# AC servomotor, 1.3 kW, with holding brake and encoder

**Who needs it and why**
- Builders of machine tools and handling machines need one closed motor for a driven axis.
- It must hold its load when the power is off and report its position.

**Performance**
- 1300 W: 8.34 N m at 1500 rpm continuously; 23.3 N m peak; 3000 rpm top speed
- Shaft load: 686 N radial at the tip together with 343 N axial
- Bearing fatigue life: 20,000 h at 1500 rpm under that load
- Power off: holds at least the rated torque
- Position: 8192 pulses a turn plus index, as 5 V differential signals

**Supply**
- Customer's amplifier: three phases, 200 V, 10.2 A continuous, 28 A peak
- Brake supply: 90 V DC

**Must fit**
- Flange 130 mm square; pilot 110 h7, 6 mm high; four 9 mm holes on a 145 mm circle, on the diagonals
- M8 cap screws go in from the motor's side
- Shaft 22 h6, 40 mm long, tip 58 mm before the mounting face; 6 x 6 x 25 key; M5 centre thread
- Existing cables: MIL-DTL-5015 shell size 20, inserts 20-15 (power) and 20-29 (encoder)

**Limits**
- At most 250 mm behind the mounting face
- At most 130 mm from the axis to the top of the receptacles, without plugs
- At most 14 kg

**Environment and service**
- Workshop air up to 40 °C, oil mist and coolant; no fan
- IP67 with plugs on, apart from the shaft exit
- A repair shop can change the encoder without opening the rest of the motor

**Business**
- 12,000 a year
- Middle price class: cost matters, but not ahead of bearing life and sealing
- The maker builds electric motors. The volume pays for dedicated tools; final assembly stays manual, on fixtures.

## Design

## What the axis asks of the motor

Distances are taken rearward from the mounting face. The front bearing's centre lies at 11.5 mm and the rear one's at 161 mm. With 686 N at the tip:

- Rear bearing: 686 × 69.5 / 149.5 = 319 N.
- Front bearing: 686 + 319 = 1005 N.
- Shaft at the 22 mm shoulder: 686 N × 40 mm = 27.4 N m, or 26 MPa in bending. Peak torque adds 11 MPa of shear. Even tripled for the notch, the bending is 79 MPa; C45 endures over 200.

The M8 screws come from behind. Their 13 mm heads on the 145 mm circle leave the body a radius of 66 mm on the diagonals. The body therefore has four flat lobes and a 127 mm barrel between them. With its small ribs it reaches 64.2 mm there.

## Four choices that set the layout

| Question | Chosen | Alternative and why it loses |
|---|---|---|
| Rotor | Surface magnets, 8 poles; 12 tooth coils | Induction rotor: the length limit lets the 87 mm core grow to 112 mm, which still asks 8.9 kPa of gap shear. Its rotor current heats a part that sheds heat only across the gap and through the shaft. |
| Brake position | Round the rear bearing's boss | Behind the bearing: loses 17 mm of overlap, so 242 mm of the 250 is used, and another wall is needed to keep its dust off the encoder. |
| Encoder | Own bearings and short shaft | Disc on the motor shaft: 80 K moves it (23 − 12) × 10⁻⁶ × 189 × 80 = 0.17 mm. The reading gap may vary by 0.25, so 0.08 is left for the tolerances of four large pieces. |
| Body | Aluminium | Iron: about 2 kg of aluminium becomes 5.3 kg, and the motor 15.3 kg against 14. |

## Torque from a 122 mm core

The gap's mean radius is 36.5 mm. Rated torque asks 8.34 / (2π × 0.0365² × 0.087) = 11 kPa of shear, which is modest for a body without a fan. Each phase has four coils of 22 turns in series. I estimate 8.8 N m at 10.2 A, 23.5 N m at 28 A and 110 W of copper loss at rated current; all three are to be tested.

Twelve slots and eight poles cog 24 times a turn, every 15°. The magnets lie in two rows, 7.5° apart, so the main cogging of one row opposes the other's. The rotor sheet's tab stands 3.75° beside a pole. Turning half the sheets over gives the offset with one die.

The core is shrunk into the housing by 0.13 to 0.28 mm. Heating the housing by 140 K opens it by 0.39 mm, enough to drop it over. In service it gains 0.0014 mm a kelvin on the core, so the smallest fit lasts to 113 °C. The largest puts 205 MPa in the thinnest walls, above the 170 MPa minimum yield of 6063-T6: before release the fit must be narrowed or a stronger alloy chosen. The fit also swells the housing's ends, so both bearing registers are turned after shrinking, true to the core's bore.

## One fixed bearing, one that slides

The front 6206 is locked both ways: between a flange shoulder and a retainer, and between a shaft shoulder and a circlip. The rear 6205 slides against a wave washer, which takes up growth and preloads both bearings with about 120 N. An O-ring in its bore resists creep of the outer ring.

For life I add the preload to the thrust: P = 0.56 × 1005 + 2 × 463 = 1489 N. With C = 19.5 kN, (19,500 / 1489)³ is 2246 million turns, or 25,000 h at 1500 rpm.

## Holding with the power off

Six springs give 424 N. Two faces at a mean radius of 41.4 mm and a friction of 0.35 hold 2 × 0.35 × 424 × 0.0414 = 12.3 N m. Rated torque holds down to a friction of 0.24.

The disc is 4 mm thick, the armature 3.8 and the spacers 7.95, which leaves a 0.15 mm gap. Tolerances make that 0.10 to 0.20. The coil takes 90² / 674 = 12 W. I estimate that, hot and at 81 V, it still lifts the armature across 0.28 mm.

## Reading position and changing the encoder

A glass disc has 2048 lines, and the sensor divides each by four: 8192 pulses. The encoder's hollow shaft is drawn into a 1:10 taper in the motor shaft by one M3 screw, at any angle, so the pole tracks can be phased. A 0.3 mm spring plate stops the encoder housing from turning and yields to runout. To remove the encoder, the repairer takes out that screw and the two that hold the plate to the rear shield, drops a pin into the bore and jacks against it with an M4 screw.

## Bringing the cables out

Above the core the wall is about 4 mm thick, but a receptacle reaches 13 mm below its flange. The power receptacle therefore stands on a block. The encoder's sits directly on a tower of the rear cover, where there is room.

The motor leads pass a slot behind the core and a rubber grommet. Each has at least 57 mm inside the block, so the receptacle is soldered above it and the slack curls in. The brake leads take the same slot. An eight-core harness with a plug joins the encoder board to its receptacle.

## Pieces, materials and what their processes ask

| Pieces | Material | Process and its demands |
|---|---|---|
| Housing | 6063-T6 | Extruded: constant section with screw cores in it; then bored, milled, tapped |
| Flange, front cover, rear shield, encoder housing and cover, power block | A380 | Die-cast: draft, even walls, 0.5 mm stock on machined faces |
| Stator and rotor sheets | M400-50A | Stamped, 0.5 mm, 174 of each, bonded |
| Shaft | C45 | Turned, milled, journals ground |
| Encoder shaft | Stainless 303 | Turned |
| Balance rings | Brass C360 | Turned from hollow bar |
| Retainer, brake body, hub, spacers | Sintered steel | Pressed; working sizes ground or tapped |
| Armature, brake plate | S235 | Stamped from 4 mm, ground to 3.8 |
| Friction disc | Phenolic (bakelite) | Hot-pressed, faced, hexagon milled |
| Insulators, connection ring, bobbin; dust ring | PPS-GF40; PBT-GF30 | Injection-moulded |
| Encoder spring plate | Stainless 301 | Stamped |
| Gaskets | NBR | Moulded with the grommet, or die-cut |
| Slot liners, label | PET; aramid for the liners isn't in the model yet | Die-cut; the liners are also creased |
| Stator coils; brake springs | Copper; spring steel | Wound; coiled |
| Encoder boards | FR4 | Etched, parts placed |

Bearings, magnets, seals, code disc, lamp, receptacles, clips and screws are bought.

## Order of building

1. Wind and impregnate the stator, shrink the housing on, turn its registers.
2. Build the rotor with its magnets, brake hub and both bearings, then add flange and front cover.
3. Guide the rotor into the stator on a fixture, since the magnets pull sideways.
4. Build the brake into the rear shield. Close the motor upright, turning the shaft until the hub drops into the disc.
5. Wire the block, fit and phase the encoder, plug in its harness and close the cover.

## Check against the brief

| Target | Verdict |
|---|---|
| 8.34 N m at 1500 rpm, 40 °C air | To be tested; estimate 8.8 at 10.2 A; the winding's temperature is still to be calculated |
| 23.3 N m peak | To be tested; estimate 23.5 at 28 A, under 1 % spare; a shortfall needs a longer core |
| 3000 rpm | To be tested; a cold motor generates an estimated 172 V of the 200 |
| Shaft load, 20,000 h | Met: 25,000 h by fatigue; grease life to be tested |
| Holds 8.34 N m | To be tested: 12.3 N m at a friction of 0.35; the lining must keep 0.24 |
| Brake supply 90 V DC | To be tested; estimated to lift the armature down to 81 V |
| 8192 pulses and index | Met by count, 2048 × 4; signals across the 0.15 to 0.65 mm reading gap to be tested; the sensor and the board's 5 V differential drivers have yet to be drawn |
| Flange, shaft and cable interfaces | Met; M8 heads clear the barrel's ribs by 1.8 mm; the output key is fitted with the load's hub |
| 250 mm behind the face | Met: 225 |
| 130 mm above the axis | Met: 117 |
| 14 kg | Met: 12 |
| IP67, oil mist and coolant | To be tested, also at the shaft exit, which has only a lip seal |
| Encoder change | Met, but it must be phased again with current on the motor |
| Middle price | Not costed; pieces, assembly and tools for 12,000 a year must be priced before release |

Points that stay open:

- The brake is for holding. From its largest new gap it has only 0.08 mm of wear before it may fail to lift. The buyer has yet to say how many emergency stops he expects; their wear then decides whether the coil must be stronger.
- Its hexagon leaves the held shaft an estimated 0.2 to 1.4° of play. Whether the axis allows that is a question for the buyer.
- The block's screw holes run through the housing wall, so their thread lock is also a seal. If it leaks, the heads need sealing washers.
- Near top speed little voltage is left, so peak torque isn't available there. The speed up to which it is must be worked out.

design.py (build123d, millimetres) builds the pieces and their assembly, and ends with product, the parts list, where each made piece names the folder of its shop programs. Its other words: bodies: what moves as one, the first standing still; joins: how the copies of a body hold; joints: a tree, each at 0 in the pose drawn; after: joints that move first; flexible: thin and springy; stops: copies that meet at the end of a range; springs: their two ends; cables: drawn only; order: each copy with the way it comes from, and how far; show: about six seconds of the product at work; stands: false if it is held, hung or bolted down; mounted: what a wall, door or bench holds; in_place: wound, tied or threaded where it sits; yearly: how many are made in a year; spec: the ratings, loads, sizes and flows of such a product; drives: what moves each axis; tools: tool points with their payload; tolerances: datums, sizes and fits that matter, by piece. Part 1 of 3:

FILE: design.py
"""AC servomotor, 1.3 kW, 200 V, 130 mm flange, with holding brake and incremental encoder."""

import math
from functools import cache

from build123d import *


# Round pieces have Z along the shaft, toward the rear, and Y up. A size that ends in _AT is a distance behind the mounting face.
LOW = (Align.CENTER, Align.CENTER, Align.MIN)
HIGH = (Align.CENTER, Align.CENTER, Align.MAX)
STOCK = 0.5  # on cast faces that are machined
DRAFT, CORE_DRAFT = 1, 2
LEAD_IN = 0.5
SPIGOT_PLAY, SLIDE_PLAY, GLUE_PLAY, JOURNAL_FIT = 0.07, 0.04, 0.03, 0.01
REGISTER_PLAY = 0.01  # of the two spigots that line up the bearings
CLEARANCE = {2: 2.2, 2.5: 2.7, 3: 3.4, 4: 4.5, 5: 5.5, 6: 6.6}
PITCH = {2: 0.4, 2.5: 0.45, 3: 0.5, 4: 0.7, 5: 0.8, 6: 1}
DRILL_POINT = 140
CORD, GROOVE_W, GROOVE_DEPTH, GROOVE_FROM = 2, 2.65, 1.6, 1.2  # O-ring grooves in the spigots

# Front flange: the usual face of 130 mm servomotors, a 110 h7 pilot and four holes on a 145 circle
FRAME, FLANGE_T, CORNER_R, EAR_DRAFT = 130, 12, 20, 8
HALF = FRAME / 2
LOBE_W = 78
PILOT_D, PILOT_H = 110, 6
MOUNT_PCD, MOUNT_D, MOUNT_ANGLE = 145, 9, 45
TIE_PCD, TIE_ANGLE, TIE_M = 132, 30, 6
TIE_SINK_D, TIE_SINK, TIE_THREAD = 12, 6.5, 17
FACE_RING_D, FACE_CORD, FACE_GROOVE_D, FACE_GROOVE_AT = 100, 4, 107.2, -1.5
WEB_AT, WEB_BACK_AT, WEB_BORE = 1.5, 5, 43
FRONT_SPIGOT_D, FRONT_SPIGOT_L, FRONT_ROOM_D = 120, 6, 112
MOAT_DEPTH, MOAT_SPAN, SKIRT_T, MOUNT_BOSS_D, TIE_BOSS_W = 6.5, 93, 2.2, 16, 12.8
FRONT_BOSS_D, FLANGE_RIB_T, FLANGE_RIB_H, SCREW_BOSS_D, BOSS_NECK_W = 72, 3, 10, 15, 9

# Front cover
COVER_D, COVER_PLAY, RING_SEAT_D = 100.6, 0.05, 100.2
SEAL_D, SEAL_W = 45, 6
POCKETS, POCKET_IN_D, POCKET_OUT_D, POCKET_DEPTH = 12, 52, 93, 4.5
POCKET_R, POCKET_FLOOR_R, POCKET_DRAFT, RIB_W = 2.2, 1.2, 8, 3.2
COVER_PCD, COVER_ANGLE, COVER_M, COVER_SINK_D, COVER_SINK = 88, 30, 5, 9.5, 6
BONDED_SEAL = (9, 5.7, 1)  # under each cover screw: outside, bore, thickness
COVER_BOSS_D, EJECTOR_PCD, EJECTOR_D = 15.5, 71, 10

# Bearings (bore, outside, width) and what holds them; the motor's two have C3 clearance, for their tight journals and the warm rotor
FRONT_BEARING, FRONT_BEARING_AT = (30, 62, 16), 3.5
REAR_BEARING, REAR_BEARING_AT = (25, 52, 15), 153.5
ENCODER_BEARING, BEARING_SHIM = (8, 16, 5), (16, 14, 0.5)  # a shim parts the outer rings, so that the preload goes through the balls
RETAINER_AT = FRONT_BEARING_AT + FRONT_BEARING[2]
RETAINER_T, RETAINER_BORE, RETAINER_D, RETAINER_EAR_D, RETAINER_GAP = 4, 55, 80, 18, 0.2  # the bearing stands proud by the gap, and may be 0.12 narrower
RETAINER_BOSS_D, RETAINER_BOSS_L, RETAINER_BOSS_PLAY, RETAINER_ROOT_R = 10, 6, 0.6, 0.8
STOP_PCD, STOP_D, STOP_GAP = 64, 5, 1  # with its screws out, the retainer comes to rest on the balance ring, clear of the coils
CREEP_CORD, CREEP_GROOVE_D, CREEP_GROOVE_W, REAR_SEAT_PLAY = 1.5, 54.5, 2, 0.01  # an O-ring keeps the sliding outer ring from creeping round
CLIP_T, CLIP_GROOVE_D, CLIP_GROOVE_W = 1.5, 28.6, 1.6  # DIN 471, 30 mm
REAR_WAVE, ENCODER_WAVE = (44, 51, 0.5, 0.3), (8.2, 10.4, 0.15, 0.16)  # wave washers: bore, outside, thickness, how far they are drawn into their seats

# Housing
HOUSING_END_AT = 138
HOUSING_L = HOUSING_END_AT - FLANGE_T
BARREL_D, EDGE_R = 127, 1
CORNER_RIBS, CORNER_RIB_STEP, CORNER_RIB_D = 6, 2.1, 1.3
TOP_GROOVES, TOP_GROOVE_W, TOP_GROOVE_DEPTH = (30.5, 33.5, 36.5), 1.6, 1.6
SIDE_GROOVES = ((2.5, 2.6, 1.6), (7.5, 2.6, 1.9), (12.5, 2.6, 2.6), (17.5, 2.6, 3), (22.5, 2.6, 3), (28, 3.6, 3), (34.5, 4, 3))  # height, width, depth
VOID_D = 6  # evens the walls in the corners that have no screw
LEAD_SLOT_W, LEAD_SLOT_L, LEAD_SLOT_AT = 22, 8, 127.6
LABEL_W, LABEL_L, LABEL_T, LABEL_AT = 27, 39, 0.2, 47.5
SEAT_DEPTH, SEAT_CORNER_R, LABEL_MARGIN, BLOCK_MARGIN = 0.3, 3, 2, 1  # shallow milled seats for the label and the power block
TOP_SEAT = HALF - SEAT_DEPTH

# Stator: 12 teeth
STATOR_D, STATOR_BORE, SHRINK_FIT = 122, 74, 0.18  # the housing gains 0.0014 a kelvin on the core: the least fit, 0.13, lasts to 113 C and holds 100 N m at 100 C
SHEET_T, SHEETS, CORE_AT = 0.5, 174, 36.2
CORE_L = SHEETS * SHEET_T
CORE_END_AT, CORE_MID_AT = CORE_AT + CORE_L, CORE_AT + CORE_L / 2
TEETH, TOOTH_W, SLOT_IN, SLOT_OUT, SLOT_MOUTH, SLOT_R = 12, 10, 38.8, 53.6, 3, 0.6
TOOTH_STEP = 360 / TEETH
PEG_PCD, PEG_HOLE_D, PEG_D, PEG_L = 112, 2.6, 2.5, 2.5
LINER_T, LINER_OUT = 0.25, 2.3  # the overhang keeps the wire 2.5 from the iron, along the film
SADDLE_R, SADDLE_RISE = 5.65, 0.3  # lifts the wire over the liner's ends
CHEEK_T, CHEEK_H, CHEEK_IN_W, CHEEK_OUT_W, NOTCH_W, FOOT_W = 1.4, 7.5, 17, 22, 2.2, 5
GUARD_D, GUARD_BORE, GUARD_T, GUARD_H, GUARD_WINDOW, GUARD_FLAT, GUARD_PEG_D = 121.6, 112.6, 1, 7.9, 24, 59.6, 1.6  # the connection ring
GUARD_PEG_L, GATE_PADS, GATE_PAD_W, GATE_PAD_SPAN, GATE_PAD_ANGLE = 0.8, 4, 2.5, 4, 45
COPPER_D, WIRE_D = 1.3, 1.35  # bare, and over the enamel
WIRE_STEP, CROSSING_RISE, LEAD_R, LEAD_END, FIRST_LEAD_Z, LAST_LEAD_Z = 1.43, 0.35, 2.5, 55.8, 4.8, 7
# 22 turns, 88 a phase: with magnets at 100 C, 8.8 N m at 10.2 A and 23.5 N m at 28 A; 172 V at 3000 rpm when cold
LAYERS = (range(0, 9), range(7, 0, -1), range(2, 8))  # the places along the tooth in each layer, counted from the yoke

# Rotor: 8 poles in two rows
POLES, ROW_OFFSET = 8, 7.5
ROTOR_SEAT_D, ROTOR_FIT, ROTOR_CORE_D, ROTOR_D = 36, 0.04, 57, 72
MAGNET_T, MAGNET_EDGE_T, MAGNET_SPAN, MAGNET_L = 7, 2.3, 41.4, 43.2
ROW_L = CORE_L / 2
POLE_RIB_W, POLE_RIB_H = 1.6, 0.9
TAB_W, TAB_H, TAB_PLAY = 4, 1.5, 0.1
BALANCE_D, BALANCE_T, BALANCE_FIT = 70, 6, 0.07  # the hot brass loses 0.03 of its fit

# Shaft: 22 h6 end with an open seat for a DIN 6885 key 6 x 6 x 25, which is fitted with the load's hub
TIP_AT, SHOULDER_AT, OUTPUT_D = -58, -18, 22
SEAL_SEAT_D = 29.9
KEY_W, KEY_L, KEY_SEAT, KEY_SET_BACK, KEY_FIT, KEY_ANGLE = 6, 25, 3.5, 1.5, 0.02, 20
END_M, END_THREAD, END_SINK_D = 5, 12, 6.4
COLLAR_D, COLLAR_L, STUB_D, CENTRE_D, SHAFT_END_AT = 39, 4, 16, 8.8, 175.5
TAPER, TAPER_D, TAPER_L, TAPER_PLAY, TAPER_M, TAPER_THREAD = 1 / 10, 7.8, 7, 0.5, 3, 6  # the socket for the encoder's shaft
HUB_AT, HUB_L, HUB_SEAT_D, HUB_KEY_L = 133, 14, 30, 10

# Spring-applied brake: 424 N on two faces hold 12.3 N m at a friction of 0.35, and the rated torque down to 0.24
# At 81 V and 120 C its coil gives 260 ampere-turns, which pull 510 N across 0.25 and lift the armature up to a worn gap of 0.28
BRAKE_D, BRAKE_BORE, BRAKE_PLAY, BRAKE_SEAT_AT = 108, 60, 0.1, 170
BRAKE_PLATE_AT, BRAKE_PLATE_D, PLATE_BORE = 136.7, 111, 60
PLATE_SHEET, PLATE_T = 4, 3.8  # as blanked, as ground
DISC_D, DISC_T, LINING_BORE, DISC_RELIEF, DISC_LEAD_IN = 91, 4, 74, 0.25, 0.3
HUB_AF, HUB_R, HUB_PLAY, HUB_NOSE, HUB_NOSE_ANGLE, HUB_LAND = 53, 8, 0.15, 2.5, 30, 0.2
BRAKE_GAP = 0.15
DISC_AT = BRAKE_PLATE_AT + PLATE_T
ARMATURE_AT = DISC_AT + DISC_T
POLE_AT = ARMATURE_AT + PLATE_T + BRAKE_GAP
BRAKE_L, SPACER_L = BRAKE_SEAT_AT - POLE_AT, POLE_AT - DISC_AT
COIL_IN_D, COIL_OUT_D, COIL_DEPTH, POTTING, BRAKE_SLOT_W = 74, 90, 17.8, 0.1, 7
BOBBIN_L, BOBBIN_TUBE_D, BOBBIN_T, TAPE_T = 17.5, 76.2, 1, 0.25
BRAKE_PCD, BRAKE_MOUNT_PCD, BRAKE_ANGLE, BRAKE_M, BRAKE_THREAD = 99, 67, 30, 4, 9.5
BRAKE_MOUNT_ANGLES = (0, 130, 230)  # uneven, so that the brake goes in with its leads on top
SPACER_D, SPACER_BORE, SPACER_PLAY, PLATE_SINK_D = 7, 4.3, 0.3, 9
SPRINGS, SPRING_D, SPRING_WIRE, SPRING_COILS, SPRING_FREE, SPRING_POCKET_D, SPRING_POCKET = 6, 6.4, 1.1, 8, 19.8, 6.8, 14

# Rear shield
SHIELD_LOBE_L, SHIELD_LOBE_W, SHIELD_H = 20, 81, 129
SIDE_LOBE, SIDE_LOBE_TOP, PAD_W, PAD_H, SHIELD_BARREL_D = 63.5, 33, 108, 83, 127
SHIELD_END_AT, REAR_SPIGOT_L, SHIELD_ROOM_D, SHIELD_D, SHIELD_WALL, SHIELD_HOLE_D = 180, 5, 115, 120, 4, 20
SHIELD_L, SHIELD_FLOOR = SHIELD_END_AT - HOUSING_END_AT, BRAKE_SEAT_AT - HOUSING_END_AT
SHIELD_BOSS_TOP, BRAKE_SEAT_D = REAR_BEARING_AT - HOUSING_END_AT - 0.5, 110
REAR_SPIGOT_D = 122.5  # over the core's seat, so that the housing's register has stock left when the core is in
CAN_SPIGOT_D, CAN_SPIGOT_BORE, CAN_BASE_D = 84, 77, 90
CORING_DEPTH, CORING_FROM = 13, 18.5
CAN_PCD, CAN_ANGLE, CAN_M, CAN_EAR_D, CAN_THREAD = 103, 45, 4, 10, 7.1
EARTH_X, EARTH_AT, EARTH_SPOT_D, EARTH_SPOT, EARTH_THREAD = -14.7, 153, 7, 1.1, 5.6

# Encoder cover
CAN_L, CAN_D, CAN_WALL, CAN_EAR_T, CAN_R = 45, 89, 2.8, 4, 5
TOWER_W, TOWER_ROOM, COLUMN_D, TOWER_THREAD = 40, 33, 7.5, 7
ENCODER_SOCKET_AT = SHIELD_END_AT + CAN_EAR_T + TOWER_W / 2

# Power block, and MIL-DTL-5015 box receptacles of shell size 20
POWER_SOCKET_AT = 105.5
BLOCK_W, BLOCK_TOP_W, BLOCK_REAR, BLOCK_H, BLOCK_WALL, BLOCK_R = 42, 40, 29, 28.2, 2.5, 2
SOCKET_W, SOCKET_T, SOCKET_R, SOCKET_HOLES, SOCKET_HOLE_D, SOCKET_M = 38.1, 3.2, 3.5, 29.4, 3.3, 3
BARREL_THREAD_D, BARREL_PITCH, BARREL_H, BARREL_BORE = 31.75, 25.4 / 18, 19, 26.5  # 1 1/4-18 UNEF
SHELL_D, SHELL_L, CUP_L, SHELL_HOLE_D, POWER_PIN_R = 28.6, 9, 4, 30, 7.5
BLOCK_COLUMN_D = 6.6
GASKET_T, GASKET_SET, WASHERS_T, SPRING_WASHER_T, TOOTHED_WASHER = 1, 0.8, 1.2, 1, (8, 4.3, 0.6)  # the washers as they are when tight
BLOCK_SCREW_L = 38  # its tip stops 1.3 short of the core
BLOCK_FOOT, FOOT_PLAY = 3, 0.5  # the block's corners stand on the housing's bare seat: they earth it and stop the gasket's squeeze
GROMMET_T, GROMMET_L, GROMMET_PLAY = 0.9, 4.4, 0.1
BLOCK_EARTH_X, BLOCK_EARTH_M, TERMINAL_T, TERMINAL_L = -14, 4, 0.8, 13

# Optical encoder. Its shaft is fast in the motor's, and a spring plate holds its housing: 1,700 N m a radian, which rings above 1 kHz
STAY_T, STAY_D, STAY_BORE, STAY_TAB_W, STAY_TAB_PCD, STAY_PAD_W = 0.3, 74, 68, 9, 56, 7.4
ENCODER_AT = SHIELD_END_AT + REAR_SPIGOT_L + STAY_T
ENCODER_D, ENCODER_T, ENCODER_BOSS_D, ENCODER_BOSS_L, ENCODER_HUB_D, ENCODER_HUB_H, ENCODER_LIP_D = 64, 4, 23, 6.5, 21, 5.2, 14
ENCODER_PCD, ENCODER_ANGLE, ENCODER_M, ENCODER_THREAD, ENCODER_EAR_D, ENCODER_TRIM = 74, 90, 3, 6, 8.4, 4
POST_PCD, POST_ANGLE, POST_D, POST_H, POST_M, POST_THREAD = 54.4, 30, 6.4, 13, 2.5, 5.5
ENCODER_SHAFT_AT = SHAFT_END_AT - TAPER_L
ENCODER_BEARING_AT, ENCODER_BEARING_STEP = ENCODER_AT - ENCODER_BOSS_L, ENCODER_BEARING[2] + BEARING_SHIM[2]
JACK_M, JACK_THREAD = 4, 6  # with the taper screw out, a screw in this thread bears on a pin in the bore and frees the taper
E_CLIP_D, E_CLIP_T, E_GROOVE_W, ENCODER_WAVE_GAP = 6, 0.7, 0.8, 0.6
# 2048 lines, 63 um apart, which the sensor divides into 8192 pulses; their shadow keeps half its contrast over the widest gap, 0.65
PAD_TOP, DETECTOR_T, SENSOR_H, READ_GAP = 5, 0.8, 0.9, 0.4
CODE_DISC_AT = ENCODER_AT + PAD_TOP + DETECTOR_T + SENSOR_H + READ_GAP
CODE_DISC_D, CODE_DISC_BORE, CODE_DISC_T, TRACK_R = 46, 7.6, 1, 20.5  # the bore leaves room to centre the track
DISC_SEAT_D, DISC_SEAT_T, DISC_PILOT_D, DISC_PILOT_L, ENCODER_COLLAR_D = 15, 1.3, 7, 1.2, 10.4
BOARD_T, BOARD_D, BOARD_HOLE_D, BOARD_NOTCH_W, BOARD_NOTCH_R = 1.6, 61, 8, 11, 16
BOARD_AT = ENCODER_AT + POST_H
DETECTOR_W, DETECTOR_IN, DETECTOR_OUT, DETECTOR_HOLES, DETECTOR_M = 22, 14, 28.3, [(-8.3, 25.4), (8.3, 25.4)], 2
RING_WALL, LAMP_TUBE_D, LAMP_TUBE_L, FLEX_R, FLEX_SLOT = 1.2, 7.2, 3.5, 27, (8, 1.6)
FLEX_CORES, FLEX_PITCH, FLEX_LAND = ["PZ", "PB", "PA", "+5V", "GND", "U", "V", "W"], 0.8, (0.5, 1.6)  # the flat lead, from -X
LAMP_D, LAMP_L, LAMP_FLANGE_D, LAMP_FLANGE_T, LAMP_LEGS = 4.7, 5.2, 5.4, 0.3, 4  # TO-46 with a lens
PLUG_Y, PLUG_SIZE, FLEX_LANDS, LAMP_PADS = -17.5, (18, 3.7, 7.5), (-13, 17), (9.5, 19)


def slope(height, angle):
    return height * math.tan(math.radians(angle))


def polar(r, angle):
    return r * math.cos(math.radians(angle)), r * math.sin(math.radians(angle))


def circle_of(pcd, count, start):
    return [polar(pcd / 2, start + 360 * k / count) for k in range(count)]


def tap_drill(m):
    return round(m - PITCH[m], 2)


def drill_depth(m, thread):
    return thread + 1.6 * PITCH[m]


TIE_HOLES, VOID_HOLES = circle_of(TIE_PCD, 4, TIE_ANGLE), circle_of(TIE_PCD, 4, -TIE_ANGLE)
MOUNT_HOLES, COVER_HOLES = circle_of(MOUNT_PCD, 4, MOUNT_ANGLE), circle_of(COVER_PCD, 3, COVER_ANGLE)
BRAKE_HOLES, BRAKE_MOUNT_HOLES = circle_of(BRAKE_PCD, 3, BRAKE_ANGLE), [polar(BRAKE_MOUNT_PCD / 2, angle) for angle in BRAKE_MOUNT_ANGLES]
SPRING_HOLES, CAN_HOLES = circle_of(BRAKE_PCD, SPRINGS, 0), circle_of(CAN_PCD, 4, CAN_ANGLE)
ENCODER_HOLES, STAY_HOLES = circle_of(ENCODER_PCD, 2, ENCODER_ANGLE), circle_of(STAY_TAB_PCD, 2, ENCODER_ANGLE + 90)
POST_HOLES, STOP_PLACES = circle_of(POST_PCD, 3, POST_ANGLE), circle_of(STOP_PCD, 3, COVER_ANGLE)
SOCKET_CORNERS = [(a * SOCKET_HOLES / 2, b * SOCKET_HOLES / 2) for a, b in ((1, 1), (-1, 1), (-1, -1), (1, -1))]


def outline(points, plane=Plane.XY):
    """A sketch through corners (a, b); a third number rounds that corner."""
    with BuildSketch(plane) as sketch:
        Polygon(*[p[:2] for p in points], align=None)
        for a, b, radius in (p for p in points if len(p) == 3):
            fillet(sketch.vertices().sort_by_distance((a, b, 0))[0], radius)
    return sketch.sketch


def section(points):
    """A half section through (radius, z), to be revolved."""
    return outline(points, Plane.XZ)


def spigot(d, root, way, length, play):
    """A spigot's skin from its end to its root, with lead-in and O-ring groove; way is +1 if it points to +Z."""
    r, near = (d - play) / 2, root + way * GROOVE_FROM
    far, bottom, end = near + way * GROOVE_W, d / 2 - GROOVE_DEPTH, root + way * length
    return [(r - 0.4, end), (r, end - way * 0.4), (r, far), (bottom, far), (bottom, near), (r, near), (r, root)]


@cache
def tapped(m, thread):
    """The room of a blind tapped hole that runs to -Z, with its pilot hole and the drill's point."""
    r, deep = tap_drill(m) / 2, drill_depth(m, thread)
    with BuildPart() as hole:
        revolve(section([(0, 0), (m / 2, 0), (m / 2, -thread), (r, -thread), (r, -deep), (0, -deep - slope(r, 90 - DRILL_POINT / 2))]), Axis.Z)
    return hole.part


def drafted_down(sketch, z, depth):
    """The rooms of cored pockets whose mouths lie at z."""
    rooms, mouth = [], Plane.XY.offset(z)
    for face in sketch.faces():
        with BuildPart() as room:
            extrude(mouth * face, amount=depth, dir=(0, 0, -1))
            draft(room.faces().filter_by(Plane.XY, reverse=True), mouth, -CORE_DRAFT)
            fillet(room.edges().group_by(Axis.Z)[0], 0.5)
        rooms.append(room.part)
    return rooms


def top_plane(z, height=HALF):
    """On top of the motor, over the axis: its z points up and its y to the front."""
    return Plane((0, height, z), x_dir=(1, 0, 0), z_dir=(0, 1, 0))


# ---------------------------------------------------------------- front end

FLANGE_FRONT = [(PILOT_D / 2, 0), (PILOT_D / 2, 0.3 - PILOT_H), (PILOT_D / 2 - 0.3, -PILOT_H)]
FLANGE_RECESS = [(FACE_GROOVE_D / 2 + 0.3, -PILOT_H), (FACE_GROOVE_D / 2, 0.8 - PILOT_H), (FACE_GROOVE_D / 2, FACE_GROOVE_AT),
                 (COVER_D / 2 + 0.3, FACE_GROOVE_AT), (COVER_D / 2, FACE_GROOVE_AT + 0.3), (COVER_D / 2, WEB_AT)]
FLANGE_SPIGOT = spigot(FRONT_SPIGOT_D, FLANGE_T, 1, FRONT_SPIGOT_L, REGISTER_PLAY)
BOSS_END_AT = RETAINER_AT - RETAINER_GAP
FLANGE_BORE = [(FRONT_BEARING[1] / 2 + LEAD_IN, BOSS_END_AT), (FRONT_BEARING[1] / 2, BOSS_END_AT - LEAD_IN), (FRONT_BEARING[1] / 2, FRONT_BEARING_AT),
               (RETAINER_BORE / 2, FRONT_BEARING_AT), (RETAINER_BORE / 2, FRONT_BEARING_AT - 0.5), (WEB_BORE / 2, FRONT_BEARING_AT - 0.5), (WEB_BORE / 2, WEB_AT)]


def flange_coring():
    """A moat in the joint face, round the spigot and into the ears, which evens the walls."""
    spigot_r = FRONT_SPIGOT_D / 2 + STOCK + 0.1
    with BuildSketch() as moat:
        for turn in (0, 90):
            Rectangle(FRAME - 2 * SKIRT_T, LOBE_W - 2 * SKIRT_T, rotation=turn)
            Rectangle(FRAME - 4 * SKIRT_T, MOAT_SPAN, rotation=turn)
        Circle(spigot_r, mode=Mode.SUBTRACT)
        with PolarLocations(MOUNT_PCD / 2, len(MOUNT_HOLES), MOUNT_ANGLE):
            Circle(MOUNT_BOSS_D / 2, mode=Mode.SUBTRACT)
            Rectangle(2 * MOUNT_BOSS_D, 2 * SKIRT_T, mode=Mode.SUBTRACT)
        with Locations(TIE_HOLES):
            Rectangle(TIE_BOSS_W, TIE_BOSS_W, mode=Mode.SUBTRACT)
        fillet(moat.vertices(), 0.9)
    return moat.sketch


@cache
def cast_front_flange():
    coring = drafted_down(flange_coring(), FLANGE_T + STOCK, MOAT_DEPTH)
    depth, boss_top, rim_top = FLANGE_T + 2 * STOCK, BOSS_END_AT + STOCK, FLANGE_T + FRONT_SPIGOT_L + STOCK
    rim, bore = FRONT_SPIGOT_D / 2 + STOCK, FRONT_BEARING[1] / 2
    with BuildPart() as casting:
        with BuildSketch(Plane.XY.offset(-STOCK)):
            RectangleRounded(FRAME, FRAME, CORNER_R)
        extrude(amount=depth, taper=EAR_DRAFT)
        with BuildSketch(Plane.XY.offset(-STOCK)):
            RectangleRounded(FRAME, LOBE_W, EDGE_R)
            RectangleRounded(LOBE_W, FRAME, EDGE_R)
        extrude(amount=depth, taper=DRAFT)
        Cylinder(rim - 2, 4 * depth, mode=Mode.SUBTRACT)
        revolve(section([
            (WEB_BORE / 2 - 0.6, WEB_AT - STOCK), (COVER_D / 2 - 0.7, WEB_AT - STOCK, 0.8), (COVER_D / 2 - 0.4, FACE_GROOVE_AT - STOCK),
            (FACE_GROOVE_D / 2 - 0.8, FACE_GROOVE_AT - STOCK, 0.8), (FACE_GROOVE_D / 2 - 0.4, -PILOT_H - STOCK), (PILOT_D / 2 + 0.4, -PILOT_H - STOCK),
            (PILOT_D / 2 + 0.7, -STOCK, 0.8), (rim + 1, -STOCK), (rim + 1, FLANGE_T + STOCK), (rim + 0.1, FLANGE_T + STOCK), (rim - 0.1, rim_top),
            (FRONT_ROOM_D / 2, rim_top), (FRONT_ROOM_D / 2 - 0.6, WEB_BACK_AT, 1.5), (FRONT_BOSS_D / 2 + 0.6, WEB_BACK_AT, 1.5), (FRONT_BOSS_D / 2, boss_top),
            (bore - 0.25, boss_top), (bore - 0.8, FRONT_BEARING_AT + STOCK, 0.8), (RETAINER_BORE / 2 - 0.4, FRONT_BEARING_AT + STOCK),
            (RETAINER_BORE / 2 - 0.6, FRONT_BEARING_AT), (WEB_BORE / 2 - 0.4, FRONT_BEARING_AT)]), Axis.Z)
        with BuildSketch(Plane.XY.offset(WEB_BACK_AT - 1)):  # ribs
            with PolarLocations((FRONT_BOSS_D + FRONT_ROOM_D) / 4, 6, COVER_ANGLE):
                Rectangle((FRONT_ROOM_D - FRONT_BOSS_D) / 2 + 3, FLANGE_RIB_T + 0.6)
        extrude(amount=FLANGE_RIB_H + 1, taper=CORE_DRAFT)
        with Locations([(*p, WEB_BACK_AT - 1) for p in COVER_HOLES]):
            Cone(SCREW_BOSS_D / 2 + 0.6, SCREW_BOSS_D / 2, boss_top - WEB_BACK_AT + 1, align=LOW)
        with BuildSketch(Plane.XY.offset(WEB_BACK_AT - 1)):  # necks tie the screws' bosses to the bearing's
            with PolarLocations(FRONT_BOSS_D / 2, len(COVER_HOLES), COVER_ANGLE):
                Rectangle(2 * FLANGE_RIB_T, BOSS_NECK_W)
        extrude(amount=boss_top - WEB_BACK_AT + 1, taper=CORE_DRAFT)
        with Locations([(*p, WEB_AT - STOCK) for p in COVER_HOLES]):
            Cone(1.9, 2.5, boss_top - WEB_AT + STOCK, align=LOW, mode=Mode.SUBTRACT)
        with Locations([(*p, boss_top) for p in COVER_HOLES]):  # for the retainer's bosses
            pocket_r = (RETAINER_BOSS_D + RETAINER_BOSS_PLAY) / 2
            Cone(pocket_r, pocket_r + 0.15, RETAINER_BOSS_L + 2 * STOCK, align=HIGH, mode=Mode.SUBTRACT)
            Cone(pocket_r, pocket_r + RETAINER_ROOT_R + STOCK, RETAINER_ROOT_R + STOCK, align=HIGH, mode=Mode.SUBTRACT)
        with Locations([(*p, -STOCK) for p in MOUNT_HOLES]):
            Cone(MOUNT_D / 2 - 0.8, MOUNT_D / 2 - 0.25, depth, align=LOW, mode=Mode.SUBTRACT)
        with Locations([(*p, -STOCK) for p in TIE_HOLES]):
            Cone(TIE_SINK_D / 2 - 0.3, TIE_SINK_D / 2 - 0.7, TIE_SINK, align=LOW, mode=Mode.SUBTRACT)
        add(coring, mode=Mode.SUBTRACT)
    return casting.part


def make_front_flange():
    with BuildPart() as flange:
        add(cast_front_flange())
        revolve(section([(FRAME, 0), *FLANGE_FRONT, *FLANGE_RECESS, (0, WEB_AT), (0, -10), (FRAME, -10)]), Axis.Z, mode=Mode.SUBTRACT)
        revolve(section([(0, WEB_AT), *FLANGE_BORE[::-1], (FRONT_ROOM_D / 2 - 2, BOSS_END_AT), (FRONT_ROOM_D / 2 - 2, FLANGE_SPIGOT[0][1]),
                         *FLANGE_SPIGOT, (FRAME, FLANGE_T), (FRAME, 30), (0, 30)]), Axis.Z, mode=Mode.SUBTRACT)
        with Locations(Plane.XY.reverse()):
            with Locations([(x, -y) for x, y in MOUNT_HOLES]):
                CounterSinkHole(MOUNT_D / 2, MOUNT_D / 2 + 0.3, FLANGE_T + 1, 90)
        with Locations(TIE_HOLES):
            Cylinder(TIE_SINK_D / 2, TIE_SINK, align=LOW, mode=Mode.SUBTRACT)
            Cylinder(CLEARANCE[TIE_M] / 2, FLANGE_T, align=LOW, mode=Mode.SUBTRACT)
        with Locations(COVER_HOLES):
            Cylinder(CLEARANCE[COVER_M] / 2, RETAINER_AT, align=LOW, mode=Mode.SUBTRACT)
    return flange.part


RING_SEAT = [(RING_SEAT_D / 2 - 0.3, -PILOT_H), (RING_SEAT_D / 2, 0.8 - PILOT_H), (RING_SEAT_D / 2, FACE_GROOVE_AT), ((COVER_D - COVER_PLAY) / 2, FACE_GROOVE_AT + 0.3)]
COVER_REGISTER = [((COVER_D - COVER_PLAY) / 2, WEB_AT - LEAD_IN), ((COVER_D - COVER_PLAY) / 2 - LEAD_IN, WEB_AT)]
COVER_BORE = [(SEAL_D / 2 + LEAD_IN, -PILOT_H), (SEAL_D / 2, 1.2 - PILOT_H), (SEAL_D / 2, WEB_AT)]


@cache
def cast_front_cover():
    front, back = -PILOT_H - STOCK, WEB_AT + STOCK
    with BuildPart() as casting:
        revolve(section([(SEAL_D / 2 - 0.3, front), (COVER_D / 2 + 0.3, front), (COVER_D / 2 + 0.6, back), (SEAL_D / 2 - 0.8, back)]), Axis.Z)
        with BuildSketch(Plane.XY.offset(front)) as pockets:
            Circle(POCKET_OUT_D / 2)
            Circle(POCKET_IN_D / 2, mode=Mode.SUBTRACT)
            with PolarLocations(POCKET_OUT_D / 4, POCKETS):
                Rectangle(POCKET_OUT_D / 2 + 2, RIB_W, mode=Mode.SUBTRACT)
            with Locations(COVER_HOLES):
                Circle(COVER_BOSS_D / 2, mode=Mode.SUBTRACT)
            with PolarLocations(EJECTOR_PCD / 2, len(COVER_HOLES), COVER_ANGLE):
                Circle(EJECTOR_D / 2, mode=Mode.SUBTRACT)
            fillet(pockets.vertices(), POCKET_R)
        extrude(amount=POCKET_DEPTH + STOCK, taper=POCKET_DRAFT, mode=Mode.SUBTRACT)
        fillet(casting.edges().filter_by_position(Axis.Z, POCKET_DEPTH - PILOT_H - 0.01, POCKET_DEPTH - PILOT_H + 0.01), POCKET_FLOOR_R)
        with Locations([(*p, front) for p in COVER_HOLES]):
            Cone(COVER_SINK_D / 2 - 0.3, COVER_SINK_D / 2 - 0.7, COVER_SINK, align=LOW, mode=Mode.SUBTRACT)
    return casting.part


def make_front_cover():
    with BuildPart() as cover:
        add(cast_front_cover())
        revolve(section([*RING_SEAT, *COVER_REGISTER, *COVER_BORE[::-1]]), Axis.Z, mode=Mode.INTERSECT)
        with Locations([(*p, -PILOT_H) for p in COVER_HOLES]):
            Cylinder(COVER_SINK_D / 2, COVER_SINK, align=LOW, mode=Mode.SUBTRACT)
            Cylinder(CLEARANCE[COVER_M] / 2, PILOT_H + WEB_AT, align=LOW, mode=Mode.SUBTRACT)
    return cover.part


STOP_L = CORE_AT - BALANCE_T - STOP_GAP - RETAINER_AT - RETAINER_T


def retainer_outline():
    with BuildSketch() as plate:
        Circle(RETAINER_D / 2)
        with Locations(COVER_HOLES):
            Circle(RETAINER_EAR_D / 2)
        fillet([v for v in plate.vertices() if abs(math.hypot(v.X, v.Y) - RETAINER_D / 2) < 0.01 and abs(v.Y) > 0.01], 2 * RETAINER_T)
    return plate.sketch


def retainer_compact(hole_d):
    with BuildPart() as retainer:
        extrude(retainer_outline(), amount=RETAINER_T)
        Cylinder(RETAINER_BORE / 2, RETAINER_T, align=LOW, mode=Mode.SUBTRACT)
        with Locations(COVER_HOLES):
            Cylinder(RETAINER_BOSS_D / 2, RETAINER_BOSS_L, align=HIGH)
            fillet(retainer.edges(Select.LAST).group_by(Axis.Z)[-1], RETAINER_ROOT_R)
            Cylinder(hole_d / 2, 4 * RETAINER_BOSS_L, mode=Mode.SUBTRACT)
        with Locations([(*p, RETAINER_T) for p in STOP_PLACES]):
            Cylinder(STOP_D / 2, STOP_L, align=LOW)
    return retainer.part


def make_bearing_retainer():
    """One piece with its three tapped bosses and, behind, three stops."""
    return retainer_compact(COVER_M)


# ---------------------------------------------------------------- housing and stator

def register(d, face, way, depth, bore):
    """The housing's seat for a spigot, from its lead-in to the bore behind it; way is +1 if it runs to +Z."""
    return [(d / 2 + 0.4, face), (d / 2, face + way), (d / 2, face + way * depth), (bore / 2, face + way * (depth + (d - bore) / 2))]


EXTRUDED_BORE = FRONT_SPIGOT_D - 2 * STOCK
# The shrink fit swells the housing's ends, so both registers and end faces are sized last, with the core in
FRONT_REGISTER, REAR_REGISTER = register(FRONT_SPIGOT_D, 0, 1, FRONT_SPIGOT_L, EXTRUDED_BORE), register(REAR_SPIGOT_D, HOUSING_L, -1, REAR_SPIGOT_L, STATOR_D)
CORE_SHOULDER = CORE_AT - FLANGE_T


@cache
def housing_profile():
    with BuildSketch() as profile:
        RectangleRounded(FRAME, LOBE_W, EDGE_R)
        RectangleRounded(LOBE_W, FRAME, EDGE_R)
        Circle(BARREL_D / 2)
        for corner in range(4):
            with Locations([polar(BARREL_D / 2, 45 + 90 * corner + CORNER_RIB_STEP * (k - (CORNER_RIBS - 1) / 2)) for k in range(CORNER_RIBS)]):
                Circle(CORNER_RIB_D / 2)
        for a, b in ((1, 1), (-1, 1), (-1, -1), (1, -1)):
            with Locations([(a * x, b * HALF) for x in TOP_GROOVES]):
                SlotOverall(2 * TOP_GROOVE_DEPTH, TOP_GROOVE_W, rotation=90, mode=Mode.SUBTRACT)
            for height, width, depth in SIDE_GROOVES:
                with Locations((a * HALF, b * height)):
                    RectangleRounded(2 * depth, width, EDGE_R, mode=Mode.SUBTRACT)
        Circle(EXTRUDED_BORE / 2, mode=Mode.SUBTRACT)
        with Locations(TIE_HOLES):
            Circle(tap_drill(TIE_M) / 2, mode=Mode.SUBTRACT)
        with Locations(VOID_HOLES):
            Circle(VOID_D / 2, mode=Mode.SUBTRACT)
    return profile.sketch


BLOCK_L, BLOCK_SHIFT = BLOCK_W / 2 + BLOCK_REAR, (BLOCK_W / 2 - BLOCK_REAR) / 2
# Seats in the top face: place, width, length. The block's stays bare, for the earth terminal and the block's feet
TOP_SEATS = [(LABEL_AT, LABEL_W + 2 * LABEL_MARGIN, LABEL_L + 2 * LABEL_MARGIN), (POWER_SOCKET_AT - BLOCK_SHIFT, BLOCK_W + 2 * BLOCK_MARGIN, BLOCK_L + 2 * BLOCK_MARGIN)]


def make_housing():
    with BuildPart() as housing:
        extrude(housing_profile(), amount=HOUSING_L)
        for place, width, length in TOP_SEATS:
            with BuildSketch(top_plane(place - FLANGE_T)):
                RectangleRounded(width, length, SEAT_CORNER_R)
            extrude(amount=-SEAT_DEPTH, mode=Mode.SUBTRACT)
        revolve(section([(0, HOUSING_L), *REAR_REGISTER, (STATOR_D / 2, CORE_SHOULDER), (0, CORE_SHOULDER)]), Axis.Z, mode=Mode.SUBTRACT)
        revolve(section([(0, 0), *FRONT_REGISTER, (0, FRONT_REGISTER[-1][1])]), Axis.Z, mode=Mode.SUBTRACT)
        with Locations([(*p, z) for p in TIE_HOLES for z in (0, HOUSING_L - TIE_THREAD)]):
            Cylinder(TIE_M / 2, TIE_THREAD, align=LOW, mode=Mode.SUBTRACT)
        with BuildSketch(top_plane(LEAD_SLOT_AT - FLANGE_T)):
            SlotOverall(LEAD_SLOT_W, LEAD_SLOT_L)
        extrude(amount=-10, mode=Mode.SUBTRACT)
        with BuildSketch(top_plane(POWER_SOCKET_AT - FLANGE_T)):
            with Locations(SOCKET_CORNERS):
                Circle(SOCKET_M / 2)
            with Locations((BLOCK_EARTH_X, 0)):
                Circle(BLOCK_EARTH_M / 2)
        extrude(amount=-10, mode=Mode.SUBTRACT)
    return housing.part


def make_rating_label():
    with BuildPart() as label:
        with BuildSketch():
            RectangleRounded(LABEL_W, LABEL_L, 1.5)
        extrude(amount=LABEL_T)
    return label.part


def beside_tooth(along, across):
    """From a tooth's own axes to those of the slot next to it, whose middle is X."""
    x, y = polar(along, -TOOTH_STEP / 2)
    dx, dy = polar(across, 90 - TOOTH_STEP / 2)
    return x + dx, y + dy


def slot_wall(inset, radius, *start):
    """From the corners under one tooth's tip round the yoke to the next tooth's, inset from the iron."""
    half = [*start, (*beside_tooth(SLOT_OUT - inset, TOOTH_W / 2 + inset), radius)]
    return [*half, ((SLOT_OUT - inset) / math.cos(math.radians(TOOTH_STEP / 2)), 0, radius), *[(x, -y, *r) for x, y, *r in half[::-1]]]


SLOT_TIP = slope(SLOT_IN, TOOTH_STEP / 2) - SLOT_MOUTH / 2 / math.cos(math.radians(TOOTH_STEP / 2))
SLOT = slot_wall(0, SLOT_R, (STATOR_BORE / 2 - 2, -SLOT_MOUTH / 2), beside_tooth(SLOT_IN, SLOT_TIP), (*beside_tooth(SLOT_IN, TOOTH_W / 2), SLOT_R))
# The liner runs on under both tooth tips to the slot's mouth
LINER_BACK, LINER_FACE = (slot_wall(inset, SLOT_R - inset, beside_tooth(SLOT_IN + inset, SLOT_TIP), (*beside_tooth(SLOT_IN + inset, TOOTH_W / 2 + inset), SLOT_R - inset))
                          for inset in (0, LINER_T))
LINER_L = CORE_L + 2 * LINER_OUT


def make_stator_lamination():
    slot = outline(SLOT)
    with BuildPart() as sheet:
        with BuildSketch():
            Circle((STATOR_D + SHRINK_FIT) / 2)
            Circle(STATOR_BORE / 2, mode=Mode.SUBTRACT)
            with PolarLocations(0, TEETH, TOOTH_STEP / 2):
                add(slot, mode=Mode.SUBTRACT)
            with PolarLocations(PEG_PCD / 2, TEETH):
                Circle(PEG_HOLE_D / 2, mode=Mode.SUBTRACT)
        extrude(amount=SHEET_T)
    return sheet.part


def make_slot_liner():
    with BuildPart() as liner:
        extrude(outline([*LINER_BACK, *LINER_FACE[::-1]]), amount=LINER_L, dir=(0, 0, 1))
    return liner.part


WIRE_ACROSS = SADDLE_R + WIRE_D / 2  # the first layer, from the tooth's middle


def make_tooth_insulator():
    with BuildPart() as cap:
        with BuildSketch(Plane.YZ.offset(SLOT_IN - CHEEK_T / 2)):  # an arched saddle for the wire
            with Locations((0, SADDLE_RISE)):
                Circle(SADDLE_R)
            Rectangle(TOOTH_W, TOOTH_W, align=(Align.CENTER, Align.MIN), mode=Mode.INTERSECT)
            Circle(TOOTH_W / 2 - CHEEK_T, mode=Mode.SUBTRACT)
        extrude(amount=SLOT_OUT - SLOT_IN + CHEEK_T)
        with BuildSketch():
            with Locations((SLOT_IN - CHEEK_T / 2, 0)):
                Rectangle(CHEEK_T, CHEEK_IN_W)
            with Locations((SLOT_OUT + CHEEK_T / 2, 0)):
                Rectangle(CHEEK_T, CHEEK_OUT_W)
        extrude(amount=CHEEK_H, taper=DRAFT)
        near, far, low, high = WIRE_ACROSS - NOTCH_W / 2, WIRE_ACROSS + NOTCH_W / 2, FIRST_LEAD_Z - WIRE_D / 2 - 0.1, LAST_LEAD_Z - WIRE_D / 2 - 0.1
        notch = [(near, low), (far, low), (far + 0.2, high), (CHEEK_OUT_W, high), (CHEEK_OUT_W, CHEEK_H + 1), (near - 0.3, CHEEK_H + 1)]
        for side in (-1, 1):  # a notch for the coil's first lead, a shoulder for its last
            extrude(outline([(side * y, z) for y, z in notch], Plane.YZ.offset(SLOT_OUT)), amount=CHEEK_T, dir=(1, 0, 0), mode=Mode.SUBTRACT)
        with BuildSketch():
            with Locations(((SLOT_OUT + PEG_PCD / 2 + FOOT_W / 2 + CHEEK_T / 2) / 2, 0)):
                Rectangle(PEG_PCD / 2 + FOOT_W / 2 - SLOT_OUT - CHEEK_T / 2, FOOT_W)
        extrude(amount=CHEEK_T, taper=DRAFT)
        with Locations((PEG_PCD / 2, 0)):
            Cone(PEG_D / 2 - 0.1, PEG_D / 2, PEG_L, align=HIGH)
    return cap.part


def make_connection_ring():
    """Lies on the rear insulators' feet, and keeps the winding's crossovers and joints off the core and the housing."""
    outer, lean = GUARD_D / 2, slope(GUARD_H, DRAFT / 2) + 0.01
    with BuildPart() as ring:
        revolve(section([(GUARD_BORE / 2, 0), (outer, 0), (outer - lean, GUARD_H), (outer - GUARD_T + lean, GUARD_H), (outer - GUARD_T, GUARD_T), (GUARD_BORE / 2, GUARD_T)]), Axis.Z)
        sill, mouth = GUARD_WINDOW / 2, GUARD_WINDOW / 2 + slope(GUARD_H, CORE_DRAFT)  # the window for the leads, under the housing's slot
        extrude(outline([(-sill, GUARD_T), (sill, GUARD_T), (mouth, GUARD_H), (-mouth, GUARD_H)], Plane.XZ), amount=GUARD_D, dir=(0, 1, 0), mode=Mode.SUBTRACT)
        with Locations((0, GUARD_FLAT)):
            Box(GUARD_WINDOW, GUARD_D, GUARD_T, align=(Align.CENTER, Align.MIN, Align.MIN), mode=Mode.SUBTRACT)
        with GridLocations(FOOT_W + GUARD_PEG_D + 0.2, 0, 2, 1), Locations((0, (GUARD_BORE / 2 + GUARD_FLAT) / 2 - 0.5)):  # two pegs straddle the top tooth's foot
            Cone(GUARD_PEG_D / 2 - 0.1, GUARD_PEG_D / 2, GUARD_PEG_L, align=HIGH)
        bore = GUARD_BORE / 2
        for k in range(GATE_PADS):  # pads between the feet take the gates, whose stubs stay clear of the core and the housing
            pad = section([(bore, 0), (bore + GATE_PAD_W, 0), (bore + GATE_PAD_W, -GUARD_PEG_L), (bore, -GUARD_PEG_L)])
            revolve(Rot(0, 0, GATE_PAD_ANGLE + 360 * k / GATE_PADS - GATE_PAD_SPAN / 2) * pad, Axis.Z, GATE_PAD_SPAN)
    return ring.part


def winding():
    """The wire's bends from the first lead to the last, each as its start, middle and end. X runs out along the tooth; z = 0 is the middle of the core."""
    along = lambda place: SLOT_OUT - LINER_T - WIRE_D / 2 - WIRE_STEP * place
    across = lambda layer: WIRE_ACROSS + WIRE_STEP * layer
    straight = CORE_L / 2 + SADDLE_RISE

    def half_turn(a, b, crown):
        z = crown - math.copysign(math.dist(a, b) / 2, crown)
        return Vector(*a, z), Vector((a[0] + b[0]) / 2, (a[1] + b[1]) / 2, crown), Vector(*b, z)

    def lead(x, y, z):
        return Vector(x, y, z), Vector(x + LEAD_R, y, z) + LEAD_R * Vector(-1, 0, 1).normalized(), Vector(x + LEAD_R, y, z + LEAD_R)

    turns = [(layer, along(place)) for layer, places in enumerate(LAYERS) for place in places]
    bends = [lead(turns[0][1], -across(0), CORE_L / 2 + FIRST_LEAD_Z - LEAD_R)[::-1]]
    for k, (layer, x) in enumerate(turns):
        bends.append(half_turn((x, -across(layer)), (x, across(layer)), -straight - across(layer)))
        for following, next_x in turns[k + 1:k + 2]:  # the wire moves on at the rear end
            bends.append(half_turn((x, across(layer)), (next_x, -across(following)), straight + across(following) + 0.06 + CROSSING_RISE * following))
    return [*bends, lead(x, across(layer), CORE_L / 2 + LAST_LEAD_Z - LEAD_R)]


def lead_tips():
    bends = winding()
    return [Vector(LEAD_END, p.Y, p.Z) for p in (bends[0][0], bends[-1][2])]


def make_stator_coil():
    here, last = lead_tips()
    with BuildPart() as coil:
        with BuildSketch(Plane(here, z_dir=(-1, 0, 0))):
            Circle(WIRE_D / 2)
        with BuildLine() as wire:
            for start, middle, end in winding():
                Line(here, start)
                ThreePointArc(start, middle, end)
                here = end
            Line(here, last)
        sweep(path=wire.wire())
    return coil.part


# ---------------------------------------------------------------- rotor

SEAT_AT = CORE_AT - BALANCE_T
SEAT_R = (ROTOR_SEAT_D + ROTOR_FIT) / 2
CLIP_GROOVES = (FRONT_BEARING_AT - CLIP_GROOVE_W, HUB_AT + HUB_L)
FRONT_JOURNAL_D, REAR_JOURNAL_D = FRONT_BEARING[0] + JOURNAL_FIT, REAR_BEARING[0] + JOURNAL_FIT
REAR_JOURNAL_END_AT = REAR_BEARING_AT + REAR_BEARING[2] + LEAD_IN
SHAFT_FRONT = [(OUTPUT_D / 2 - 0.7, TIP_AT), (OUTPUT_D / 2, TIP_AT + 0.7), (OUTPUT_D / 2, SHOULDER_AT, 1.2), (SEAL_SEAT_D / 2 - 0.7, SHOULDER_AT),
               (SEAL_SEAT_D / 2, SHOULDER_AT + 1.5), (SEAL_SEAT_D / 2, CLIP_GROOVES[0]), (FRONT_JOURNAL_D / 2, FRONT_BEARING_AT), (FRONT_JOURNAL_D / 2, RETAINER_AT, 0.4),
               (ROTOR_SEAT_D / 2, RETAINER_AT), (ROTOR_SEAT_D / 2, SEAT_AT - COLLAR_L - 1.5), (COLLAR_D / 2, SEAT_AT - COLLAR_L)]
SHAFT_REAR = [(STUB_D / 2 - LEAD_IN, SHAFT_END_AT), (STUB_D / 2, SHAFT_END_AT - LEAD_IN), (STUB_D / 2, REAR_JOURNAL_END_AT, 0.4), (REAR_JOURNAL_D / 2 - LEAD_IN, REAR_JOURNAL_END_AT),
              (REAR_JOURNAL_D / 2, REAR_JOURNAL_END_AT - LEAD_IN), (REAR_JOURNAL_D / 2, REAR_BEARING_AT, 0.4), (HUB_SEAT_D / 2 - 0.3, REAR_BEARING_AT), (HUB_SEAT_D / 2, REAR_BEARING_AT - 0.6),
              (HUB_SEAT_D / 2, HUB_AT, 0.4), (SEAT_R - LEAD_IN, HUB_AT), (SEAT_R, HUB_AT - 3), (SEAT_R, SEAT_AT, 0.4), (COLLAR_D / 2, SEAT_AT)]

CENTRE_DEPTH = slope(CENTRE_D / 2, 60)  # the grinder's centre, and the socket's lead-in
SOCKET_DEPTH = TAPER_L + TAPER_PLAY
SOCKET_FLOOR_D = TAPER_D - TAPER * SOCKET_DEPTH
KEY_END_AT = TIP_AT + KEY_SET_BACK + KEY_L
# Key seats: from, to, width, height of the floor over the axis
KEY_SEATS = [(TIP_AT - KEY_W, KEY_END_AT, KEY_W, OUTPUT_D / 2 - KEY_SEAT),
             (CORE_AT - TAB_W, HUB_AT + TAB_W, TAB_W + TAB_PLAY, ROTOR_SEAT_D / 2 - TAB_H - 0.2),
             (HUB_AT + (HUB_L - HUB_KEY_L) / 2, HUB_AT + (HUB_L + HUB_KEY_L) / 2, KEY_W, HUB_SEAT_D / 2 - KEY_SEAT)]


def make_shaft():
    with BuildPart() as shaft:
        revolve(section([(0, TIP_AT), *SHAFT_FRONT, *SHAFT_REAR[::-1], (0, SHAFT_END_AT)]), Axis.Z)
        for z in CLIP_GROOVES:
            revolve(section([(CLIP_GROOVE_D / 2, z), (COLLAR_D, z), (COLLAR_D, z + CLIP_GROOVE_W), (CLIP_GROOVE_D / 2, z + CLIP_GROOVE_W)]), Axis.Z, mode=Mode.SUBTRACT)
        for start, end, width, floor in KEY_SEATS:
            with BuildSketch(top_plane((start + end) / 2, floor)):
                SlotOverall(end - start, width, rotation=90)
            extrude(amount=COLLAR_D / 2, mode=Mode.SUBTRACT)
        with Locations((0, 0, SHAFT_END_AT)):  # takes the encoder's taper
            Cone(SOCKET_FLOOR_D / 2, TAPER_D / 2, SOCKET_DEPTH, align=HIGH, mode=Mode.SUBTRACT)
            Cone(0, CENTRE_D / 2, CENTRE_DEPTH, align=HIGH, mode=Mode.SUBTRACT)
        with Locations((0, 0, SHAFT_END_AT - SOCKET_DEPTH)):
            add(tapped(TAPER_M, TAPER_THREAD), mode=Mode.SUBTRACT)
        with Locations(Plane.XY.offset(TIP_AT).reverse()):
            add(tapped(END_M, END_THREAD), mode=Mode.SUBTRACT)
            Cone(0, END_SINK_D / 2, END_SINK_D / 2, align=HIGH, mode=Mode.SUBTRACT)
    return shaft.part


def make_hub_key():
    """DIN 6885 A, drawn at its tight P9 fit: X across, Y up, Z along."""
    width = KEY_W + KEY_FIT
    with BuildPart() as key:
        Box(width, KEY_W, HUB_KEY_L, align=(Align.CENTER, Align.MIN, Align.MIN))
        fillet(key.edges().filter_by(Axis.Y), width / 2 - 0.02)
    return key.part


def make_rotor_lamination():
    """The tab lies half the rows' offset beside a pole, so that a sheet which is turned over gives the second row."""
    with BuildPart() as sheet:
        with BuildSketch():
            Circle(ROTOR_CORE_D / 2)
            with PolarLocations(ROTOR_CORE_D / 2, POLES, 90 + ROW_OFFSET / 2 + 180 / POLES):
                RectangleRounded(2 * POLE_RIB_H, POLE_RIB_W, 0.3)
            Circle(ROTOR_SEAT_D / 2, mode=Mode.SUBTRACT)
            with Locations((0, ROTOR_SEAT_D / 2)):
                RectangleRounded(TAB_W, 2 * TAB_H, 0.3)
        extrude(amount=SHEET_T)
    return sheet.part


@cache
def magnet_profile():
    inner = ROTOR_CORE_D / 2
    with BuildSketch() as profile:
        with BuildLine():
            seat = CenterArc((0, 0), inner, -MAGNET_SPAN / 2, MAGNET_SPAN)
            crown = ThreePointArc(polar(inner + MAGNET_EDGE_T, -MAGNET_SPAN / 2), (inner + MAGNET_T, 0), polar(inner + MAGNET_EDGE_T, MAGNET_SPAN / 2))
            Line(seat @ 0, crown @ 0)
            Line(seat @ 1, crown @ 1)
        make_face()
    return profile.sketch


def make_rotor_magnet():
    with BuildPart() as magnet:
        extrude(magnet_profile(), amount=MAGNET_L, dir=(0, 0, 1))
    return magnet.part


ROW_ANGLES = (90 + ROW_OFFSET / 2, 90 - ROW_OFFSET / 2)


def make_magnet_wrap():
    """Glass tape whose resin fills the valleys between the crowns."""
    magnet = magnet_profile()
    with BuildPart() as wrap:
        for row, angle in enumerate(ROW_ANGLES):
            with BuildSketch(Plane.XY.offset(row * ROW_L)):
                Circle(ROTOR_D / 2)
                Circle(ROTOR_CORE_D / 2 + MAGNET_T - 2, mode=Mode.SUBTRACT)
                with PolarLocations(0, POLES, angle):
                    add(magnet, mode=Mode.SUBTRACT)
            extrude(amount=ROW_L)
    return wrap.part


BALANCE_R = SEAT_R - BALANCE_FIT / 2
BALANCE_BORE = [(BALANCE_R + LEAD_IN, BALANCE_T), (BALANCE_R, BALANCE_T - LEAD_IN), (BALANCE_R, LEAD_IN), (BALANCE_R + LEAD_IN, 0)]


def make_balance_ring():
    with BuildPart() as ring:
        revolve(section([*BALANCE_BORE, (BALANCE_D / 2, 0), (BALANCE_D / 2, BALANCE_T)]), Axis.Z)
    return ring.part


# ---------------------------------------------------------------- brake

def make_brake_body():
    with BuildPart() as body:
        Cylinder(BRAKE_D / 2, BRAKE_L, align=LOW)
        Cylinder((BRAKE_BORE + BRAKE_PLAY) / 2, BRAKE_L, align=LOW, mode=Mode.SUBTRACT)
        extrude(coil_pocket(), amount=COIL_DEPTH, mode=Mode.SUBTRACT)
        with Locations(SPRING_HOLES):
            Cylinder(SPRING_POCKET_D / 2, SPRING_POCKET, align=LOW, mode=Mode.SUBTRACT)
        with Locations([Location((*p, 0), (180, 0, 0)) for p in BRAKE_HOLES], [Location((*p, BRAKE_L)) for p in BRAKE_MOUNT_HOLES]):
            add(tapped(BRAKE_M, BRAKE_THREAD), mode=Mode.SUBTRACT)
    return body.part


def coil_pocket():
    """The ring for the coil, and the slot through the outer pole for its leads."""
    with BuildSketch() as pocket:
        Circle(COIL_OUT_D / 2)
        with Locations((0, BRAKE_D / 2)):
            Rectangle(BRAKE_SLOT_W, BRAKE_D - COIL_IN_D)
        Circle(COIL_IN_D / 2, mode=Mode.SUBTRACT)
    return pocket.sketch


def make_brake_armature():
    with BuildPart() as armature:
        with BuildSketch():
            Circle(BRAKE_D / 2)
            Circle(PLATE_BORE / 2, mode=Mode.SUBTRACT)
            with PolarLocations(BRAKE_PCD / 2 + SPACER_D / 2, len(BRAKE_HOLES), BRAKE_ANGLE):
                SlotCenterToCenter(SPACER_D, SPACER_D + SPACER_PLAY, mode=Mode.SUBTRACT)
        extrude(amount=PLATE_T)
    return armature.part


def brake_plate_blank():
    with BuildSketch() as blank:
        Circle(BRAKE_PLATE_D / 2)
        with Locations((0, BRAKE_PLATE_D / 2)):  # passage for the coil's leads
            RectangleRounded(2 * BRAKE_SLOT_W, 2 * PLATE_SHEET, PLATE_SHEET / 2, mode=Mode.SUBTRACT)
        Circle(PLATE_BORE / 2, mode=Mode.SUBTRACT)
    return blank.sketch


def make_brake_plate():
    with BuildPart() as plate:
        extrude(brake_plate_blank(), amount=PLATE_T)
        with Locations([Location((*p, 0), (180, 0, 0)) for p in BRAKE_HOLES]):
            CounterSinkHole(CLEARANCE[BRAKE_M] / 2, PLATE_SINK_D / 2, PLATE_T, 90)
    return plate.part


def hexagon(across_flats, radius):
    with BuildSketch() as sketch:
        RegularPolygon(across_flats / 2, 6, major_radius=False, rotation=30)
        fillet(sketch.vertices(), radius)
    return sketch.sketch


def friction_blank(stock):
    """Only its outer ring rubs; stock stands on both faces of that and in the hexagon."""
    with BuildPart() as blank:
        with BuildSketch(Plane.XY.offset(DISC_RELIEF)):
            Circle(DISC_D / 2)
            add(hexagon(HUB_AF + HUB_PLAY - 2 * stock, HUB_R - stock), mode=Mode.SUBTRACT)
        extrude(amount=DISC_T - 2 * DISC_RELIEF)
        chamfer([edge for face in blank.faces().filter_by(Plane.XY) for edge in face.inner_wires()[0].edges()], DISC_LEAD_IN + stock)
        with BuildSketch(Plane.XY.offset(-stock)):
            Circle(DISC_D / 2)
            Circle(LINING_BORE / 2, mode=Mode.SUBTRACT)
        extrude(amount=DISC_T + 2 * stock)
    return blank.part


def make_friction_disc():
    return friction_blank(0)


def hub_bore():
    with BuildSketch() as bore:
        Circle((HUB_SEAT_D + SLIDE_PLAY) / 2)
        RectangleRounded(KEY_W + 0.06, HUB_SEAT_D / 2 + KEY_W - KEY_SEAT + 0.3, 0.25, align=(Align.CENTER, Align.MIN))
    return bore.sketch


def make_brake_hub():
    """Alike at both ends, with a nose that centres the disc and turns it onto the flats."""
    flats, nose = hexagon(HUB_AF, HUB_R), hexagon(HUB_AF - 2 * HUB_LAND, HUB_R - HUB_LAND)
    with BuildPart() as hub:
        extrude(Plane.XY.offset(HUB_L - HUB_NOSE) * nose, amount=HUB_NOSE, taper=HUB_NOSE_ANGLE)
        mirror(about=Plane.XY.offset(HUB_L / 2))
        extrude(Plane.XY.offset(HUB_NOSE) * flats, amount=HUB_L - 2 * HUB_NOSE)
        extrude(hub_bore(), amount=HUB_L, mode=Mode.SUBTRACT)
        with Locations(Location(), Location((0, 0, HUB_L), (180, 0, 0))):
            Cone(HUB_SEAT_D / 2 + LEAD_IN, HUB_SEAT_D / 2 - LEAD_IN, 2 * LEAD_IN, align=LOW, mode=Mode.SUBTRACT)
    return hub.part


def make_tube(outside, bore, length):
    with BuildPart() as tube:
        Cylinder(outside / 2, length, align=LOW)
        Cylinder(bore / 2, length, align=LOW, mode=Mode.SUBTRACT)
    return tube.part


def make_brake_spacer():
    return make_tube(SPACER_D, SPACER_BORE, SPACER_L)


def make_brake_spring():
    return make_tube(SPRING_D, SPRING_D - 2 * SPRING_WIRE, SPRING_POCKET + BRAKE_GAP)


BOBBIN_D, BOBBIN_BORE, WINDING_L = COIL_OUT_D - 2 * POTTING, COIL_IN_D + 2 * POTTING, BOBBIN_L - 2 * BOBBIN_T
BOBBIN_EDGE = BOBBIN_T - slope((BOBBIN_D - BOBBIN_TUBE_D) / 2, DRAFT)
